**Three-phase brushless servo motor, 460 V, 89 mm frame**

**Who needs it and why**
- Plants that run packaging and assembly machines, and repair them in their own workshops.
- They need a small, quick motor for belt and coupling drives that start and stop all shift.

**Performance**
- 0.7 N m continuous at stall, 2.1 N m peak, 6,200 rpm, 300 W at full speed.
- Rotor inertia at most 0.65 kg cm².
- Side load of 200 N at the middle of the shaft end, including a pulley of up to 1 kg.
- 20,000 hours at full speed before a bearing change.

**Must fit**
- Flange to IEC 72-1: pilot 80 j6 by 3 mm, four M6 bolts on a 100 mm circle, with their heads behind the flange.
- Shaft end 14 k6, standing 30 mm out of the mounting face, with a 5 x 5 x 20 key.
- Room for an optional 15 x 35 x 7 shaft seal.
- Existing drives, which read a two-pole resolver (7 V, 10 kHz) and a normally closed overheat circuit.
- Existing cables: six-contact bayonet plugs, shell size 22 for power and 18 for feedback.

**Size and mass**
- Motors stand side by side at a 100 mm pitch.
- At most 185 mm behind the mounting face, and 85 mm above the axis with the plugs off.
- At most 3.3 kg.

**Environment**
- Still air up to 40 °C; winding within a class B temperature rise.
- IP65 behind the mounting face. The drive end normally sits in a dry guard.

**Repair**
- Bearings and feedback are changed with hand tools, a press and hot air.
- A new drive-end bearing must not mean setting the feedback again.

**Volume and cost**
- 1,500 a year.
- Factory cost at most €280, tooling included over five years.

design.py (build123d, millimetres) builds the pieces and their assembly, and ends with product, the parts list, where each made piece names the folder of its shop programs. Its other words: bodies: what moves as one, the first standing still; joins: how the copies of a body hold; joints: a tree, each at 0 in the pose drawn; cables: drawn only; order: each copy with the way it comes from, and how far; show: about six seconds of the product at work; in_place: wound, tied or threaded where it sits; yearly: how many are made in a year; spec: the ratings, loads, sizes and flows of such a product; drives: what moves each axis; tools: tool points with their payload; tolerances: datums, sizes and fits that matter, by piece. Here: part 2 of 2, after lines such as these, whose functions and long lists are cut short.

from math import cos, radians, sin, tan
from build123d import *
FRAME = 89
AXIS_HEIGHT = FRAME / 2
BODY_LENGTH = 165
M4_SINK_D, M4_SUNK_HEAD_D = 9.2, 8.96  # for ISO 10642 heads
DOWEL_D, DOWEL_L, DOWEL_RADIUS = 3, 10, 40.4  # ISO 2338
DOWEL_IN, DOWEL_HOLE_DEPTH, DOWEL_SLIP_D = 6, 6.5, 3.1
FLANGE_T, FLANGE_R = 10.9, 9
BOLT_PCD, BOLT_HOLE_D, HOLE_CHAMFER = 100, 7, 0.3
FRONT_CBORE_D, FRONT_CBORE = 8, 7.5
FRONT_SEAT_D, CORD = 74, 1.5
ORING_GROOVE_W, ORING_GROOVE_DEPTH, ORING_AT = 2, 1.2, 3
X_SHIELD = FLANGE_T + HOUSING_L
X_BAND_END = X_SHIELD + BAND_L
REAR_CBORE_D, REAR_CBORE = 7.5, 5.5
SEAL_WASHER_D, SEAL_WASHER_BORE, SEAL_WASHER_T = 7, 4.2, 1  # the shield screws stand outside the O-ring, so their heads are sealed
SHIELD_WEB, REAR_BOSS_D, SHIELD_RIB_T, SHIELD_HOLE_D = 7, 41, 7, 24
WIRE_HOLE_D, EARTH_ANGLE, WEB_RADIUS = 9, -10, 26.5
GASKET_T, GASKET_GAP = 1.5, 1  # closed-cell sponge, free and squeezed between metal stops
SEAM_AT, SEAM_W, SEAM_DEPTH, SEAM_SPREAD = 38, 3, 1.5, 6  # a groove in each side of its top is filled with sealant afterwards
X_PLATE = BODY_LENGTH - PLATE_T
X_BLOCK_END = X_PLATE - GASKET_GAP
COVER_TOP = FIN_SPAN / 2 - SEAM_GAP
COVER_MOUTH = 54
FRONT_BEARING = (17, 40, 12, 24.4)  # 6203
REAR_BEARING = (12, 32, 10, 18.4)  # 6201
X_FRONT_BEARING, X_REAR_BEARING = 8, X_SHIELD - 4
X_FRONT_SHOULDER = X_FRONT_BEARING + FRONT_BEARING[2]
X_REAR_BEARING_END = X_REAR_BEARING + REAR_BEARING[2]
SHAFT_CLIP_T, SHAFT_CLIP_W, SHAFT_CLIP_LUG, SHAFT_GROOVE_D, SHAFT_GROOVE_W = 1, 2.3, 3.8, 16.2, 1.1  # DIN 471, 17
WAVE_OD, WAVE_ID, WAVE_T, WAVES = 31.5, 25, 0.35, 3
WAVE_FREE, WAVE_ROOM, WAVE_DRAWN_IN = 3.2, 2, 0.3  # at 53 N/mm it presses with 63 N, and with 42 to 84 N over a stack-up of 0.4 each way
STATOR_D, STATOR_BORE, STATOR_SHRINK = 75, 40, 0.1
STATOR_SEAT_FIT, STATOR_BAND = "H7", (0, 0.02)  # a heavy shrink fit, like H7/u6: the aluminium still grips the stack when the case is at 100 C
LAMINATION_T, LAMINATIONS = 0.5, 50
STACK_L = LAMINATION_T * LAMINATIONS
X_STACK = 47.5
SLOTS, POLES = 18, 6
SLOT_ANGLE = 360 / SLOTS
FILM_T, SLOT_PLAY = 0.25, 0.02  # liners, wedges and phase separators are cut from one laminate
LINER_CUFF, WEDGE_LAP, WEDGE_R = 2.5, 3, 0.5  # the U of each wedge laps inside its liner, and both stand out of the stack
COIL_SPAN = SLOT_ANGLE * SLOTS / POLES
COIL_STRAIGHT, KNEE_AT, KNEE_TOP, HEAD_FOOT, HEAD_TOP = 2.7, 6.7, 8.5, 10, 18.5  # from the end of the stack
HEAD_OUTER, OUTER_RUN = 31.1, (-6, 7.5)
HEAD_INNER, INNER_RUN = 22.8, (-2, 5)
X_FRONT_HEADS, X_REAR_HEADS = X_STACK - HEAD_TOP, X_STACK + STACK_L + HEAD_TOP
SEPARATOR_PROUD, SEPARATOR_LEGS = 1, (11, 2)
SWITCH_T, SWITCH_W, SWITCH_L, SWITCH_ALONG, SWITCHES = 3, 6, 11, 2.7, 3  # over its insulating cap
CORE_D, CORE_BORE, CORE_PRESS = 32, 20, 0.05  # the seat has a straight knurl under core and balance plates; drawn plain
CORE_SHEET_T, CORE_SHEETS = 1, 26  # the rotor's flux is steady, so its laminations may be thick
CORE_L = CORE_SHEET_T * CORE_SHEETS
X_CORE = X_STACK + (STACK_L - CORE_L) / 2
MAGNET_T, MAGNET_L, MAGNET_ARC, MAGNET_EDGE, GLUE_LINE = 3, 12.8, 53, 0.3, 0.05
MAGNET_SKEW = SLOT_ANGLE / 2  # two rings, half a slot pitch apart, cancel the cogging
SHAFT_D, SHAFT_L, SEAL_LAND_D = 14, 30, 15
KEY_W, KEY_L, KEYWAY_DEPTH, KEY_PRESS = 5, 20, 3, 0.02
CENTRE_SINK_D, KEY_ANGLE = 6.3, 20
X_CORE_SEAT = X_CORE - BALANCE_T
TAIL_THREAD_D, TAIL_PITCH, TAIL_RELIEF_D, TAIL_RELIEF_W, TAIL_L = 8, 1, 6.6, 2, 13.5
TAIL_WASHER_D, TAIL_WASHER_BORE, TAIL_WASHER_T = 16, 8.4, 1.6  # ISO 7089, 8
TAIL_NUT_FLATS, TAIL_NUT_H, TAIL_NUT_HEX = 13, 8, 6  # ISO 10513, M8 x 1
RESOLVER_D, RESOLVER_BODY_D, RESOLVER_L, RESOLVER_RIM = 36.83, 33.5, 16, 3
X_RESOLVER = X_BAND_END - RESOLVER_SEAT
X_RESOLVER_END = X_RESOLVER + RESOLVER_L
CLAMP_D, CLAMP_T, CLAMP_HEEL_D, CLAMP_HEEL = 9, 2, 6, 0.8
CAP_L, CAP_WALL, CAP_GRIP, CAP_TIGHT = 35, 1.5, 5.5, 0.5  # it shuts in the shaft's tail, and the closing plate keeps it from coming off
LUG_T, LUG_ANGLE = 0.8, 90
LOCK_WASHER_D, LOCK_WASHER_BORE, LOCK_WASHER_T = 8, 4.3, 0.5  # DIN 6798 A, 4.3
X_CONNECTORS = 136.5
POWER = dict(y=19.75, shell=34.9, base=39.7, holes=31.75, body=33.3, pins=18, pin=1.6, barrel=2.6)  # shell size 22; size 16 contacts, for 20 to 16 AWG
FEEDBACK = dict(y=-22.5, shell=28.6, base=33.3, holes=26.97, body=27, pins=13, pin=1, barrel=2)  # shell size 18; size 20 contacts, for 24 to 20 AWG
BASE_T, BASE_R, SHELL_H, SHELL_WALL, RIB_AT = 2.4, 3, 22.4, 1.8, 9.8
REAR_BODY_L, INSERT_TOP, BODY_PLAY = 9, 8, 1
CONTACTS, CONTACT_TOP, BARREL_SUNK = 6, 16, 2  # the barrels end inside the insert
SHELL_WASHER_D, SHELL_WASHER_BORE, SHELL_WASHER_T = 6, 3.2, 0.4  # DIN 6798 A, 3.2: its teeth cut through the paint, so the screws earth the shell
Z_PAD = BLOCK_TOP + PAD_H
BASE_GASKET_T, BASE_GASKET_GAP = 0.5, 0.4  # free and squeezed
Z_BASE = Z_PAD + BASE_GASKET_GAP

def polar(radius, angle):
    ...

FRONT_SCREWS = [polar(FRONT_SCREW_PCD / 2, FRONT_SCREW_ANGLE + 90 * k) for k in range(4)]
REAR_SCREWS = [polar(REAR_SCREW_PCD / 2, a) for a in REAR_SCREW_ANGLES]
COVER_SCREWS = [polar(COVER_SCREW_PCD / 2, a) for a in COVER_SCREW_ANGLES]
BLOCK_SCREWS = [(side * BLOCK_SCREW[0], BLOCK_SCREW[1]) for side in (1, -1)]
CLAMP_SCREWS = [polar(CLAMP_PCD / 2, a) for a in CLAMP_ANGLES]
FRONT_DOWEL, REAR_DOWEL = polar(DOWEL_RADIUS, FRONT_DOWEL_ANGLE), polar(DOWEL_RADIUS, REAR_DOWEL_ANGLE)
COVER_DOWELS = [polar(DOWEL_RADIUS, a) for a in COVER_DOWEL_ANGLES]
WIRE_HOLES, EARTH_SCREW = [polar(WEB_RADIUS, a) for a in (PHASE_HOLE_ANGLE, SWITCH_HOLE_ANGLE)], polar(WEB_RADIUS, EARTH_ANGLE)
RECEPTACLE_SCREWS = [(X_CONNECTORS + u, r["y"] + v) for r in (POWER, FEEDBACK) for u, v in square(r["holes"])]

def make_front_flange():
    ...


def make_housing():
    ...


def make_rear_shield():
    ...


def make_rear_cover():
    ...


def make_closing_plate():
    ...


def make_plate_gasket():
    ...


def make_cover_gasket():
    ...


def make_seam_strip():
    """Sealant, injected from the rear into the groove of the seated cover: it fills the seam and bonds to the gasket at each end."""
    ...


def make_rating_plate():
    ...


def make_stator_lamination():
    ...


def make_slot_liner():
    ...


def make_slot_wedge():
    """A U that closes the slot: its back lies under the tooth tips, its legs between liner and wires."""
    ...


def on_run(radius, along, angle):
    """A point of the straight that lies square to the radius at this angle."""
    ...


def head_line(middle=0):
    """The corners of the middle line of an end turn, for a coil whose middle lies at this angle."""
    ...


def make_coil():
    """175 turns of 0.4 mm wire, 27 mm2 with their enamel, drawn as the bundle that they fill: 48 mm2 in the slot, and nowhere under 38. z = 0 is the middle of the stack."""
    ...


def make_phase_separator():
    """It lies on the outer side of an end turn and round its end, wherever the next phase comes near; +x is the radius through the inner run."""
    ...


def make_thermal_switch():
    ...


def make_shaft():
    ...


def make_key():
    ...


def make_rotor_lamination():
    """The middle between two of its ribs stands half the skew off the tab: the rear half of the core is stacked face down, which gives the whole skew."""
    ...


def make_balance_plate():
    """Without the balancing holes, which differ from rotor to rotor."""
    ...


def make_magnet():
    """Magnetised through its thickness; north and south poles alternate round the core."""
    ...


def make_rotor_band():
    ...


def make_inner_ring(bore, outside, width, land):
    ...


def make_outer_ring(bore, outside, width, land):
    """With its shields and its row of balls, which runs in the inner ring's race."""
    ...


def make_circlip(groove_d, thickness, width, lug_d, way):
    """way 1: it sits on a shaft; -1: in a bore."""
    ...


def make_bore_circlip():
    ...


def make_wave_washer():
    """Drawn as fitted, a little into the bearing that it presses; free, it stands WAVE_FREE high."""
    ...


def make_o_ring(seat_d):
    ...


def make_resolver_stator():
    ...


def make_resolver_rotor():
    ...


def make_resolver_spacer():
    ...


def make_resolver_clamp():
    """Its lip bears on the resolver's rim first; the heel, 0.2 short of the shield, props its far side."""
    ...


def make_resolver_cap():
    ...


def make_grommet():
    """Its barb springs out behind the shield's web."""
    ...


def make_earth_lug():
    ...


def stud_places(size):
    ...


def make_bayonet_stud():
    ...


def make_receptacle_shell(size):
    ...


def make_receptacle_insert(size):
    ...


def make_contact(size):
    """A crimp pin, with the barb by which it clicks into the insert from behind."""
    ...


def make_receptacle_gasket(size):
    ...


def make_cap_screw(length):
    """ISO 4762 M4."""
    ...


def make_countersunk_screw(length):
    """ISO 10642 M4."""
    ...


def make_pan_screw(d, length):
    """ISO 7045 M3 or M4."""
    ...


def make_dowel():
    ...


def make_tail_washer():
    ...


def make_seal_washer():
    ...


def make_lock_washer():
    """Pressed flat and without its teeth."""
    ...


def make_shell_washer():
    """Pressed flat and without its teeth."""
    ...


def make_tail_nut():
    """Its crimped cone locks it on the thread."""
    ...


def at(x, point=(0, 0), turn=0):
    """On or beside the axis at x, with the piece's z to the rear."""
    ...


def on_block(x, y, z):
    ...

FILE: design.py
def contact_places(size):
    return [(X_CONNECTORS + u, size["y"] + v) for u, v in (polar(size["pins"] / 2, 360 / CONTACTS * k) for k in range(CONTACTS))]


COIL_ANGLES = [2 * SLOT_ANGLE * k + COIL_SPAN / 2 for k in range(SLOTS // 2)]
X_LINERS, X_CLAMPS = X_STACK - LINER_CUFF, X_RESOLVER + RESOLVER_RIM
X_SUNK_HEADS = BODY_LENGTH - (M4_SINK_D - M4_SUNK_HEAD_D) / 2
SQUEEZE, BASE_SQUEEZE = (GASKET_T - GASKET_GAP) / 2, (BASE_GASKET_T - BASE_GASKET_GAP) / 2
MAGNET_PLACES = [(X_CORE + CORE_L / 2 + row * CORE_L / 4 - MAGNET_L / 2, KEY_ANGLE - row * MAGNET_SKEW / 2 + (k + 0.5) * 360 / POLES - MAGNET_ARC / 2) for row in (-1, 1) for k in range(POLES)]
CORE_PLACES = [at(X_CORE + (k + face_down) * CORE_SHEET_T, turn=KEY_ANGLE) * Rot(0, 180 * face_down, 0) for k in range(CORE_SHEETS) for face_down in [k >= CORE_SHEETS // 2]]
X_SEPARATORS = (X_FRONT_HEADS - SEPARATOR_PROUD, X_STACK + STACK_L + KNEE_TOP)
CROSSINGS = [a + SLOT_ANGLE for a in COIL_ANGLES]  # here a coil's inner run and the next coil's outer run lie side by side
SWITCH_RADIUS = (HEAD_INNER + SLOT_PLAY + FILM_T + HEAD_OUTER) / 2

if __name__ == "__main__":
    stator_lamination, rotor_lamination = make_stator_lamination(), make_rotor_lamination()
    liner, wedge, separator, coil, switch, magnet = make_slot_liner(), make_slot_wedge(), make_phase_separator(), make_coil(), make_thermal_switch(), make_magnet()
    balance_plate, clamp, strip, grommet, dowel = make_balance_plate(), make_resolver_clamp(), make_seam_strip(), make_grommet(), make_dowel()
    power_contact, feedback_contact, shell_washer = make_contact(POWER), make_contact(FEEDBACK), make_shell_washer()
    flange_screw, shield_screw, small_screw = make_cap_screw(12), make_cap_screw(16), make_pan_screw(3, 8)
    cover_screw, plate_screw, stud, seal_washer = make_countersunk_screw(60), make_countersunk_screw(12), make_bayonet_stud(), make_seal_washer()
    assembly = Compound(children=[
        at(FLANGE_T) * make_housing(),  # Housing-1
        at(0) * make_front_flange(),  # Front flange-1
        at(X_SHIELD) * make_rear_shield(),  # Rear shield-1
        at(X_BAND_END) * make_rear_cover(),  # Rear cover-1
        at(X_PLATE) * make_closing_plate(),  # Closing plate-1
        at(X_BAND_END - SQUEEZE) * make_cover_gasket(),  # Cover gasket-1
        at(X_BLOCK_END - SQUEEZE) * make_plate_gasket(),  # Plate gasket-1
        *[at(X_BAND_END, (side * SEAM_AT, COVER_TOP)) * strip for side in (1, -1)],  # Seam strip
        at(BODY_LENGTH) * make_rating_plate(),  # Rating plate-1
        at(FLANGE_T + ORING_AT) * make_o_ring(FRONT_SEAT_D),  # Front O-ring-1
        at(X_SHIELD - ORING_AT) * make_o_ring(STATOR_D),  # Rear O-ring-1
        *[at(FRONT_CBORE, p) * Rot(180, 0, 0) * flange_screw for p in FRONT_SCREWS],  # Flange screw
        *[at(X_BAND_END - REAR_CBORE, p) * seal_washer for p in REAR_SCREWS],  # Seal washer
        *[at(X_BAND_END - REAR_CBORE + SEAL_WASHER_T, p) * shield_screw for p in REAR_SCREWS],  # Shield screw
        *[at(X_SUNK_HEADS, p) * cover_screw for p in COVER_SCREWS],  # Cover screw
        *[at(X_SUNK_HEADS, p) * plate_screw for p in BLOCK_SCREWS],  # Plate screw
        at(FLANGE_T - DOWEL_IN, FRONT_DOWEL) * dowel,  # Dowel-1
        at(X_SHIELD + DOWEL_IN - DOWEL_L, REAR_DOWEL) * dowel,  # Dowel-2
        *[at(X_BAND_END - DOWEL_IN, p) * dowel for p in COVER_DOWELS],  # Dowel
        *[at(X_STACK + k * LAMINATION_T) * stator_lamination for k in range(LAMINATIONS)],  # Stator lamination
        *[at(X_LINERS, turn=k * SLOT_ANGLE) * liner for k in range(SLOTS)],  # Slot liner
        *[at(X_LINERS, turn=k * SLOT_ANGLE) * wedge for k in range(SLOTS)],  # Slot wedge
        *[at(X_STACK + STACK_L / 2, turn=a) * coil for a in COIL_ANGLES],  # Coil
        *[at(x, turn=a) * separator for x in X_SEPARATORS for a in CROSSINGS],  # Phase separator
        *[at(X_SEPARATORS[1], on_run(SWITCH_RADIUS, SWITCH_ALONG, a), a) * switch for a in CROSSINGS[:SWITCHES]],  # Thermal switch
        at(0, turn=KEY_ANGLE) * make_shaft(),  # Shaft-1
        at(-SHAFT_L, polar(SHAFT_D / 2 - KEYWAY_DEPTH, 90 + KEY_ANGLE), KEY_ANGLE) * make_key(),  # Key-1
        *[place * rotor_lamination for place in CORE_PLACES],  # Rotor lamination
        *[at(x) * balance_plate for x in (X_CORE_SEAT, X_CORE + CORE_L)],  # Balance plate
        *[at(x, turn=angle) * magnet for x, angle in MAGNET_PLACES],  # Magnet
        at(X_CORE) * make_rotor_band(),  # Rotor band-1
        at(X_FRONT_BEARING) * make_inner_ring(*FRONT_BEARING),  # Front bearing inner ring-1
        at(X_FRONT_BEARING) * make_outer_ring(*FRONT_BEARING),  # Front bearing outer ring-1
        at(X_REAR_BEARING) * make_inner_ring(*REAR_BEARING),  # Rear bearing inner ring-1
        at(X_REAR_BEARING) * make_outer_ring(*REAR_BEARING),  # Rear bearing outer ring-1
        at(X_FRONT_SHOULDER) * make_bore_circlip(),  # Bore circlip-1
        at(X_FRONT_BEARING - SHAFT_CLIP_T) * make_circlip(SHAFT_GROOVE_D, SHAFT_CLIP_T, SHAFT_CLIP_W, SHAFT_CLIP_LUG, 1),  # Shaft circlip-1
        at(X_REAR_BEARING_END - WAVE_DRAWN_IN) * make_wave_washer(),  # Wave washer-1
        at(X_REAR_BEARING_END) * make_resolver_spacer(),  # Resolver spacer-1
        at(X_RESOLVER) * make_resolver_rotor(),  # Resolver rotor-1
        at(X_RESOLVER_END) * make_tail_washer(),  # Tail washer-1
        at(X_RESOLVER_END + TAIL_WASHER_T) * make_tail_nut(),  # Tail nut-1
        at(X_RESOLVER) * make_resolver_stator(),  # Resolver stator-1
        *[at(X_CLAMPS, p) * clamp for p in CLAMP_SCREWS],  # Resolver clamp
        *[at(X_CLAMPS + CLAMP_T, p) * small_screw for p in CLAMP_SCREWS],  # Clamp screw
        at(X_RESOLVER_END - CAP_GRIP) * make_resolver_cap(),  # Resolver cap-1
        *[at(X_BAND_END, p) * grommet for p in WIRE_HOLES],  # Grommet
        at(X_BAND_END, EARTH_SCREW, LUG_ANGLE) * make_earth_lug(),  # Earth lug-1
        at(X_BAND_END + LUG_T, EARTH_SCREW) * make_lock_washer(),  # Lock washer-1
        at(X_BAND_END + LUG_T + LOCK_WASHER_T, EARTH_SCREW) * make_pan_screw(4, 8),  # Earth screw-1
        on_block(X_CONNECTORS, POWER["y"], Z_PAD - BASE_SQUEEZE) * make_receptacle_gasket(POWER),  # Power gasket-1
        on_block(X_CONNECTORS, POWER["y"], Z_BASE) * make_receptacle_shell(POWER),  # Power receptacle-1
        on_block(X_CONNECTORS, POWER["y"], Z_BASE) * make_receptacle_insert(POWER),  # Power insert-1
        *[on_block(x, y, Z_BASE) * power_contact for x, y in contact_places(POWER)],  # Power contact
        *[on_block(X_CONNECTORS, POWER["y"], Z_BASE) * place * stud for place in stud_places(POWER)],  # Power stud
        on_block(X_CONNECTORS, FEEDBACK["y"], Z_PAD - BASE_SQUEEZE) * make_receptacle_gasket(FEEDBACK),  # Feedback gasket-1
        on_block(X_CONNECTORS, FEEDBACK["y"], Z_BASE) * make_receptacle_shell(FEEDBACK),  # Feedback receptacle-1
        on_block(X_CONNECTORS, FEEDBACK["y"], Z_BASE) * make_receptacle_insert(FEEDBACK),  # Feedback insert-1
        *[on_block(x, y, Z_BASE) * feedback_contact for x, y in contact_places(FEEDBACK)],  # Feedback contact
        *[on_block(X_CONNECTORS, FEEDBACK["y"], Z_BASE) * place * stud for place in stud_places(FEEDBACK)],  # Feedback stud
        *[on_block(x, y, Z_BASE + BASE_T) * shell_washer for x, y in RECEPTACLE_SCREWS],  # Shell washer
        *[on_block(x, y, Z_BASE + BASE_T + SHELL_WASHER_T) * small_screw for x, y in RECEPTACLE_SCREWS],  # Receptacle screw
    ])


# ---------------------------------------------------------------- wiring
LEAD_D, SWITCH_LEAD_D, LINK_D, SIGNAL_D = 1.5, 1.8, 1, 1.1  # 20 AWG PTFE leads for 600 V; 20 AWG with double insulation; sleeved coil ends; 24 AWG resolver leads
X_LANE, X_LOOP = X_REAR_HEADS + 4.5, 151  # the plane in which the coil ends are laid; where the service loops turn
X_WEB, X_SWITCH_END = X_BAND_END - SHIELD_WEB, X_SEPARATORS[1] + SWITCH_L
LOOP_HEIGHT, LOOP_RADII, LOOP_REACH = 28, (5.8, 8), COVER_MOUTH / 2 - 1.5  # the loop to a front contact lies inside the loop to a rear one
REARWARD, FORWARD, UPWARD = [1, 0, 0], [-1, 0, 0], [0, 0, 1]
Z_INSERTS = Z_BASE - REAR_BODY_L


def way_point(x, point, direction):
    return ["frame", [x, point[0], AXIS_HEIGHT + point[1]], direction]


def coil_end(k, end, direction):
    """end 0: the start of coil k, over its outer leg; -1: its finish, over the inner one."""
    return way_point(X_REAR_HEADS, head_line(COIL_ANGLES[k])[end], direction)


def lane(radius, angle, way, x=X_LANE, outward=0):
    return way_point(x, polar(radius, angle), [0, *polar(way, angle + 90 - outward)])


def service_loop(size, k):
    """Rearward, round and up into contact k: enough to click the contact in with the receptacle held above its pad."""
    x, y = contact_places(size)[k]
    side, radius, bend = max(-LOOP_REACH, min(y, LOOP_REACH)), LOOP_RADII[x > X_CONNECTORS], LOOP_RADII[0]
    top, back = LOOP_HEIGHT + radius, [X_LOOP] * (x < X_CONNECTORS) + [x + bend]
    return [way_point(X_LOOP, (side, LOOP_HEIGHT - radius), REARWARD), way_point(X_LOOP + radius, (side, LOOP_HEIGHT), UPWARD),
            *[way_point(u, (y, top), FORWARD) for u in back], *[way_point(x, (y, z), UPWARD) for z in (top + bend, Z_INSERTS + BARREL_SUNK)]]


def through_grommet(hole, angle):
    """Through this grommet, on the side of its bore that lies at this angle."""
    point = [a + b for a, b in zip(WIRE_HOLES[hole], polar(1.7, angle))]
    return [way_point(x, point, REARWARD) for x in (X_WEB - 2, X_BAND_END + 2)]


def phase_lead(k, colour, lanes, side, leaving=REARWARD):
    return {"d": LEAD_D, "finish": f"{colour} plastic", "through": [coil_end(k, 0, leaving), *lanes, *through_grommet(0, side), *service_loop(POWER, k + 1)]}


def coil_link(first, second, end, *lanes):
    """From the finish of one coil, past these places (radius, angle from its middle, heading outward), to an end of another."""
    return {"d": LINK_D, "finish": "white plastic", "through": [coil_end(first, -1, REARWARD), *[lane(r, COIL_ANGLES[first] + a, 1, outward=out) for r, a, out in lanes], coil_end(second, end, FORWARD)]}


def switch_end(k, side, direction):
    return way_point(X_SWITCH_END, on_run(SWITCH_RADIUS, SWITCH_ALONG + side * SWITCH_W / 5, CROSSINGS[k]), direction)


def switch_lead(*points):
    return {"d": SWITCH_LEAD_D, "finish": "yellow plastic", "through": list(points)}


def resolver_lead(k, colour):
    """To feedback contact k. The pairs leave the stator side by side: cosine, sine, excitation."""
    place = (k - 2) % CONTACTS
    x, radius, angle = X_RESOLVER_END - CAP_GRIP - 1.5, RESOLVER_BODY_D / 2, 165 + 7 * place
    return {"d": SIGNAL_D, "finish": f"{colour} plastic", "through": [way_point(x, polar(radius, angle), [0, *polar(1, angle)]), way_point(x + 5, polar(radius + 5 + place, angle), REARWARD),
                                                                      *service_loop(FEEDBACK, k)]}


def copies(name, count):
    return [f"{name}-{k + 1}" for k in range(count)]


def put(names, way, travel):
    return {"put": names if isinstance(names, list) else [names], "from": way, "travel": travel}


def made(name, material, finish):
    return {name: {"folder": name.lower().replace(" ", "_"), "material": material, "finish": finish}}


def bought(name, what, finish=None, **more):
    return {name: {"bought": what, **({"finish": finish} if finish else {}), **more}}


BLACK = "#1c1c1e paint"  # masked wherever metal contact between two pieces carries the earth bond
STATOR_STACK, ROTOR_STACK = copies("Stator lamination", LAMINATIONS), copies("Rotor lamination", CORE_SHEETS)
LINERS, WEDGES, COILS, MAGNETS = copies("Slot liner", SLOTS), copies("Slot wedge", SLOTS), copies("Coil", SLOTS // 2), copies("Magnet", len(MAGNET_PLACES))
SLOT_COIL = [COILS[(k if k % 2 == 0 else k - SLOTS // POLES) // 2] for k in range(SLOTS)]
SEPARATORS, THERMAL_SWITCHES = copies("Phase separator", 2 * len(COILS)), copies("Thermal switch", SWITCHES)
POWER_UNIT = "bayonet flange receptacle, shell size 22, 600 V, with 6 crimp pins size 16 for 20 to 16 AWG"
FEEDBACK_UNIT = "bayonet flange receptacle, shell size 18, 250 V, with 6 crimp pins size 20 for 24 to 20 AWG"
RESOLVER_UNIT = "frameless brushless resolver size 15, two poles, 7 V 10 kHz, with 24 AWG leads"
FRONT_RINGS, REAR_RINGS = ([f"{end} bearing {side} ring-1" for side in ("inner", "outer")] for end in ("Front", "Rear"))

product = {
    "name": "AC brushless servo motor",
    "yearly": 1500,
    "pieces": {
        **made("Housing", "aluminium 6063-T6", BLACK),
        **made("Front flange", "aluminium A356", "aluminium"),
        **made("Rear shield", "aluminium A356", BLACK),
        **made("Rear cover", "aluminium 6063-T6", BLACK),
        **made("Closing plate", "aluminium 5052-H32", BLACK),
        **made("Cover gasket", "foam", "black rubber"),  # this and the next: self-adhesive closed-cell EPDM sponge for 120 C
        **made("Plate gasket", "foam", "black rubber"),
        **made("Stator lamination", "electrical steel M400-50A", "steel"),  # insulated on both faces at the mill
        **made("Rotor lamination", "steel DC01", "steel"),
        # This and the next two: DMD, polyester film between two resin-filled polyester fleeces, class F (155 C); the motor is rated to a class B rise. Named by its polymer
        **made("Slot liner", "PET", "white plastic"),
        **made("Slot wedge", "PET", "white plastic"),
        **made("Phase separator", "PET", "white plastic"),
        **made("Shaft", "steel C45", "steel"),
        **made("Balance plate", "aluminium 6061-T6", "aluminium"),
        **made("Resolver spacer", "stainless steel 303", "stainless steel"),
        **made("Resolver clamp", "stainless steel 303", "stainless steel"),
        **bought("Coil", "enamelled copper winding wire 0.4 mm, inverter grade 2, class 200, coil of 175 turns, 3.8 ohm, end turns laced", "copper", material="copper", grams=31),  # wire and tape are bought and the maker winds them
        **bought("Magnet", f"NdFeB arc magnet N35SH, R{CORE_D / 2:g} x {MAGNET_T} x {MAGNET_L}, {MAGNET_ARC} degrees", "nickel", material="steel", grams=4.7),
        **bought("Rotor band", "resin-impregnated glass banding tape", "#c9b56a plastic", material="glass", grams=1.9),  # glass fibre in epoxy
        **bought("Thermal switch", "bimetal thermal switch, normally closed, 140 C, contacts 250 V 2.5 A, in a double insulating cap tested at 4 kV, with 20 AWG leads", "white plastic", grams=1.5),
        **bought("Key", "parallel key DIN 6885 B 5 x 5 x 20", "steel", material="steel C45"),
        **bought("Front bearing inner ring", "BEARING 6203"), **bought("Front bearing outer ring", "BEARING 6203", "blackened steel"),
        **bought("Rear bearing inner ring", "BEARING 6201"), **bought("Rear bearing outer ring", "BEARING 6201"),
        **bought("Bore circlip", "bevelled circlip for a 40 bore, 1.75 thick, 15 degree bevel", "blackened steel", material="spring steel", flexible=True),
        **bought("Shaft circlip", "circlip DIN 471 17 x 1", "blackened steel", material="spring steel", flexible=True),
        **bought("Wave washer", f"wave spring washer {WAVE_OD} x {WAVE_ID} x {WAVE_T}, three waves, free height {WAVE_FREE}", "blackened steel", material="spring steel", flexible=True),
        **bought("Front O-ring", f"ORING {FRONT_SEAT_D - 2 * CORD:g}x{CORD}", material="rubber NBR"),
        **bought("Rear O-ring", f"ORING {STATOR_D - 2 * CORD:g}x{CORD}", material="rubber NBR"),
        **bought("Resolver stator", RESOLVER_UNIT, "stainless steel", material="steel", grams=62),
        **bought("Resolver rotor", RESOLVER_UNIT, "steel", material="steel", grams=26),
        **bought("Tail washer", "ISO7089 M8"),
        **bought("Tail nut", "all-metal lock nut ISO 10513 M8 x 1", "zinc steel", material="bolt steel 23MnB4",
                 threads=[{"male": False, "d": TAIL_THREAD_D, "pitch": TAIL_PITCH, "from": [0, 0, 0], "to": [0, 0, TAIL_NUT_H]}]),
        **bought("Resolver cap", f"push-on silicone cap, {RESOLVER_BODY_D - CAP_TIGHT:g} bore x {CAP_L}", "black rubber", material="silicone"),
        **bought("Seam strip", "neutral-cure RTV silicone sealant", "black rubber", material="silicone"),
        **bought("Grommet", "snap-in silicone grommet for a 9 mm hole in a 7 mm wall", "black rubber", material="silicone"),
        **bought("Earth lug", "crimp ring terminal M4", "tin", material="copper"),
        **bought("Lock washer", "serrated lock washer DIN 6798 A 4.3", "zinc steel", material="spring steel"),
        **bought("Shell washer", "serrated lock washer DIN 6798 A 3.2", "blackened steel", material="spring steel"),
        **bought("Seal washer", "annealed copper sealing washer 4.2 x 7 x 1", "copper", material="copper"),
        **bought("Power receptacle", POWER_UNIT, "#161a19 paint", material="zinc", grams=55),
        **bought("Power insert", POWER_UNIT, "black plastic", material="PBT-GF30 V0"),
        **bought("Power contact", POWER_UNIT, "gold", material="brass C260"),
        **bought("Power stud", POWER_UNIT, "stainless steel", material="stainless steel 303"),
        **bought("Power gasket", "flange gasket for shell size 22", "black rubber", material="rubber CR"),
        **bought("Feedback receptacle", FEEDBACK_UNIT, "#161a19 paint", material="zinc", grams=42),
        **bought("Feedback insert", FEEDBACK_UNIT, "black plastic", material="PBT-GF30 V0"),
        **bought("Feedback contact", FEEDBACK_UNIT, "gold", material="brass C260"),
        **bought("Feedback stud", FEEDBACK_UNIT, "stainless steel", material="stainless steel 303"),
        **bought("Feedback gasket", "flange gasket for shell size 18", "black rubber", material="rubber CR"),
        **bought("Rating plate", "self-adhesive aluminium foil label 50 x 28", "aluminium", material="aluminium 1050-H14"),
        **bought("Dowel", f"ISO2338 {DOWEL_D}x{DOWEL_L}"),
        # All screws but the earth screw and the receptacle screws, which carry the earth bond, come with a patch of thread-locking adhesive; named plain
        **bought("Flange screw", "ISO4762 M4x12", "blackened steel"), **bought("Shield screw", "ISO4762 M4x16", "blackened steel"),
        **bought("Cover screw", "ISO10642 M4x60", "blackened steel"), **bought("Plate screw", "ISO10642 M4x12", "blackened steel"),
        **bought("Clamp screw", "ISO7045 M3x8"), **bought("Earth screw", "ISO7045 M4x8"),
        **bought("Receptacle screw", "ISO7045 M3x8", "blackened steel"),
    },
    "bodies": {
        "frame": ["Housing-1"],
        "rotor": ["Shaft-1", "Key-1", *ROTOR_STACK, *copies("Balance plate", 2), *MAGNETS, "Rotor band-1", FRONT_RINGS[0], REAR_RINGS[0], "Shaft circlip-1",
                  "Resolver spacer-1", "Resolver rotor-1", "Tail washer-1", "Tail nut-1"],
    },
    "joins": [
        *[[a, b, "weld"] for a, b in zip(STATOR_STACK, STATOR_STACK[1:])],  # TIG seams along the grooves of the stack
        *[[a, "Housing-1", "press"] for a in STATOR_STACK],  # shrunk in, with retaining adhesive in the weld grooves
        *[[a, STATOR_STACK[LAMINATIONS // 2], "glue"] for a in LINERS],  # here and in the next five lines: impregnating varnish, which bonds the whole winding and stack
        *[[a, b, "glue"] for a, b in zip(LINERS, SLOT_COIL)],
        *[[a, b, "glue"] for a, b in zip(WEDGES, SLOT_COIL)],
        *[[a, b, "glue"] for a, b in zip(SEPARATORS, 2 * COILS)],
        *[[a, b, "glue"] for a, b in zip(THERMAL_SWITCHES, COILS[1:])],
        *[[a, b, "glue"] for a, b in zip(THERMAL_SWITCHES, SEPARATORS[len(COILS):])],
        *[[a, "Shaft-1", "press"] for a in [*ROTOR_STACK, *copies("Balance plate", 2), "Key-1", FRONT_RINGS[0], REAR_RINGS[0]]],
        *[[a, b, "glue"] for a, (x, _) in zip(MAGNETS, MAGNET_PLACES) for k, b in enumerate(ROTOR_STACK) if x < X_CORE + (k + 0.5) * CORE_SHEET_T < x + MAGNET_L],
        *[[a, "Rotor band-1", "glue"] for a in MAGNETS],
        ["Resolver rotor-1", "Shaft-1", "glue"],  # retaining compound, besides the nut
        ["Shaft circlip-1", "Shaft-1", "snap"], ["Bore circlip-1", "Front flange-1", "snap"], *[[a, "Rear shield-1", "snap"] for a in copies("Grommet", 2)],
        ["Resolver cap-1", "Resolver stator-1", "press"],
        ["Dowel-1", "Front flange-1", "press"], *[[a, "Rear shield-1", "press"] for a in ("Dowel-2", "Dowel-3", "Dowel-4")],
        *[[a, b, "glue"] for a in copies("Seam strip", 2) for b in ("Rear cover-1", "Rear shield-1")],
        ["Cover gasket-1", "Rear cover-1", "glue"], ["Plate gasket-1", "Closing plate-1", "glue"], ["Rating plate-1", "Closing plate-1", "glue"],  # self-adhesive
    ],
    "joints": [{"name": "shaft", "type": "hinge", "on": "frame", "moves": "rotor", "at": [X_FRONT_BEARING + FRONT_BEARING[2] / 2, 0, AXIS_HEIGHT], "axis": [1, 0, 0]}],
    # 525 turns a phase in 0.85 T, less the skew, give 0.89 N m/A and 54 V per 1,000 rpm: 0.7 N m at 0.8 A, 2.1 N m at 2.4 A, 335 V at 6,200 rpm.
    "drives": [{"joint": "shaft", "by": [STATOR_STACK[LAMINATIONS // 2], "Magnet-1"], "rated": 0.7, "peak": 2.1, "speed": 6200 * 6, "brake": False}],
    "tools": [{"on": "Shaft-1", "at": [-SHAFT_L / 2, 0, AXIS_HEIGHT], "payload_kg": 1}],
    # Supply rails, all from the separate drive, which also holds the fuses and the stop circuit:
    #   460 V three-phase from its 650 V bus, 0.8 A (2.4 A peak): power contacts 2 to 4, phase leads, three coils in series each, star point;
    #   protective earth: power contact 1, green-yellow lead, earth lug on a spot of the rear shield that is masked from the paint; the shield earths both shells by their screws;
    #   24 V fault chain, 20 mA: power contacts 5 and 6, yellow leads through a grommet of their own, three thermal switches in series, each between the end turns of two phases;
    #   7 V 10 kHz excitation, 50 mA: feedback contacts 1 and 2, resolver R1 (orange) and R2 (white); its S1, S3 (red, black) and S2, S4 (yellow, blue) reach the drive's cosine and sine inputs by contacts 3 to 6.
    # The leads are laced to the end turns, and into three bundles in the block; drawn without the lacing
    "cables": [
        phase_lead(0, "brown", [lane(WEB_RADIUS + 3, a, 1, X_LANE + 0.3) for a in (14, 34)], 290, [1, 0, 0.5]),
        phase_lead(1, "black", [], 50),
        phase_lead(2, "blue", [way_point(X_LANE + 2, polar(WEB_RADIUS + 4.5, 71), [1, 1.2, -0.5])], 170),
        {"d": LEAD_D, "finish": "green plastic", "through": [way_point(X_BAND_END + 1.9, (EARTH_SCREW[0], EARTH_SCREW[1] + 11), UPWARD), way_point(X_BAND_END + 12, (22, 15), REARWARD), *service_loop(POWER, 0)]},
        switch_lead(switch_end(0, -1, REARWARD), *[lane(WEB_RADIUS - 3, a, 1, X_LANE + 5) for a in (78, 98)], *through_grommet(1, 0), *service_loop(POWER, 5)),
        *[switch_lead(switch_end(k, 1, REARWARD), lane(SWITCH_RADIUS, CROSSINGS[k] + 26, 1, X_LANE + 4), switch_end(k + 1, -1, FORWARD)) for k in range(SWITCHES - 1)],
        switch_lead(switch_end(SWITCHES - 1, 1, REARWARD), *through_grommet(1, 120), *service_loop(POWER, 4)),
        *[coil_link(k, k + 3, 0, (WEB_RADIUS, 45, 35), (HEAD_OUTER + 1, 76, 0)) for k in range(6)],
        *[coil_link(k, k + 1, -1, (HEAD_INNER, 52, 0)) for k in (6, 7)],  # star point
        *[resolver_lead(k, colour) for k, colour in enumerate(("orange", "white", "red", "black", "yellow", "blue"))],
    ],
    "order": [
        {"group": "stator", "steps": [
            {"put": [STATOR_STACK[0]]}, *[put(a, REARWARD, 10) for a in STATOR_STACK[1:]],
            put(LINERS, REARWARD, 35),
            # The inserter draws each coil in through the slot openings and pushes its wedges in behind it in the same stroke; the end turns are formed over them afterwards. Listed apart
            put(WEDGES, FORWARD, 35), *[{"put": [a], "in_place": "wound"} for a in COILS],
            put(SEPARATORS[:len(COILS)], FORWARD, 15), put(SEPARATORS[len(COILS):], REARWARD, 15),
            put(THERMAL_SWITCHES, REARWARD, 15)]},  # then it is laced and impregnated, and the contacts are crimped on its leads
        {"put": ["Housing-1"]},
        put("@stator", REARWARD, 80),  # into the housing at 150 C, on a mandrel that clocks a slot to the housing's dowel hole
        {"group": "shield", "steps": [
            {"put": ["Rear shield-1"]}, put(["Dowel-2", "Rear O-ring-1", "Wave washer-1"], FORWARD, 20),  # grease holds the washer
            put(["Dowel-3", "Dowel-4", *copies("Grommet", 2)], REARWARD, 60)]},
        put("@shield", REARWARD, 30),
        put(copies("Seal washer", 4), REARWARD, 60), put(copies("Shield screw", 4), REARWARD, 75),
        {"group": "flange", "steps": [
            {"put": ["Front flange-1"]}, put(FRONT_RINGS, REARWARD, 25), put(["Bore circlip-1", "Dowel-1", "Front O-ring-1"], REARWARD, 25)]},
        {"group": "rotor", "steps": [
            {"put": ["Shaft-1"]}, put("Balance plate-1", REARWARD, 100), *[put(a, REARWARD, 100) for a in ROTOR_STACK], put("Balance plate-2", REARWARD, 75),
            *[put(a, [0, *polar(1, angle + MAGNET_ARC / 2)], 15) for a, (_, angle) in zip(MAGNETS, MAGNET_PLACES)], {"put": ["Rotor band-1"], "in_place": "wound"},
            put(REAR_RINGS, REARWARD, 45), put("@flange", FORWARD, 60), put("Shaft circlip-1", FORWARD, 45)]},
        put("@rotor", FORWARD, 135),
        put(copies("Flange screw", 4), FORWARD, 30),
        # The resolver's rotor is bonded with its zero mark in line with the keyway, which marks a north pole; a fixture in the slot of the shaft's end sets it
        *[put(a, REARWARD, 60) for a in ("Resolver spacer-1", "Resolver rotor-1", "Tail washer-1", "Tail nut-1", "Resolver stator-1")],
        put([*copies("Resolver clamp", 3), "Earth lug-1"], REARWARD, 55), put("Lock washer-1", REARWARD, 55),
        # Phasing: 0.5 A of DC across two phases pulls the rotor onto a pole, and the resolver's stator is turned until its sine output is nil; then the clamp screws are tightened, and a line is scribed on the shield where the slot in the shaft's end points
        put([*copies("Clamp screw", 3), "Earth screw-1"], REARWARD, 55),
        put("Resolver cap-1", REARWARD, 40),
        put(["Power gasket-1", "Feedback gasket-1"], UPWARD, 10),
        # The leads come up through the pad's holes, and their contacts click into the keyed inserts from behind; the loops fold back as the receptacles go down
        *[put([f"{a} receptacle-1", f"{a} insert-1", *copies(f"{a} contact", CONTACTS), *copies(f"{a} stud", 4)], UPWARD, 20) for a in ("Power", "Feedback")],
        put(copies("Shell washer", 8), UPWARD, 25), put(copies("Receptacle screw", 8), UPWARD, 35),
        {"group": "cover", "steps": [{"put": ["Rear cover-1"]}, put("Cover gasket-1", FORWARD, 10)]},
        put("@cover", REARWARD, 55),
        {"put": copies("Seam strip", 2), "in_place": "poured"},
        {"group": "plate", "steps": [{"put": ["Closing plate-1"]}, put("Plate gasket-1", FORWARD, 10)]},
        put("@plate", REARWARD, 10),
        put([*copies("Cover screw", 4), *copies("Plate screw", 2)], REARWARD, 65),
        put("Rating plate-1", REARWARD, 10), put("Key-1", FORWARD, 25),
    ],
    "tolerances": {
        "Housing": {"features": [{"at": [STATOR_D / 2, 0, X_STACK + STACK_L / 2 - FLANGE_T], "size": STATOR_SEAT_FIT, "position": 0.02, "ra": 0.8}]},
        "Stator lamination": {"features": [{"at": [(STATOR_D + STATOR_SHRINK) / 2, 0, LAMINATION_T / 2], "size": list(STATOR_BAND), "ra": 0.4}]},
    },
    "show": [{"move": {"shaft": 90}, "seconds": 0.8}, {"move": {"shaft": -90}, "seconds": 1}, {"move": {"shaft": 1080}, "seconds": 2.4, "steady": True}, {"move": {"shaft": 0}, "seconds": 1.8}],
    "spec": {
        "size": [BODY_LENGTH + SHAFT_L, FRAME, None],
        "grams": 2700,
        "volts": 460, "watts": 300,
        "mates": [["Front flange-1", f"PCD {BOLT_PCD}"]],
        "loads": [{"joint": "shaft", "newton_metres": 2.1}, {"on": "Shaft-1", "newtons": 200, "way": [0, 0, -1], "at": [-SHAFT_L / 2, 0, AXIS_HEIGHT]}],
    },
}
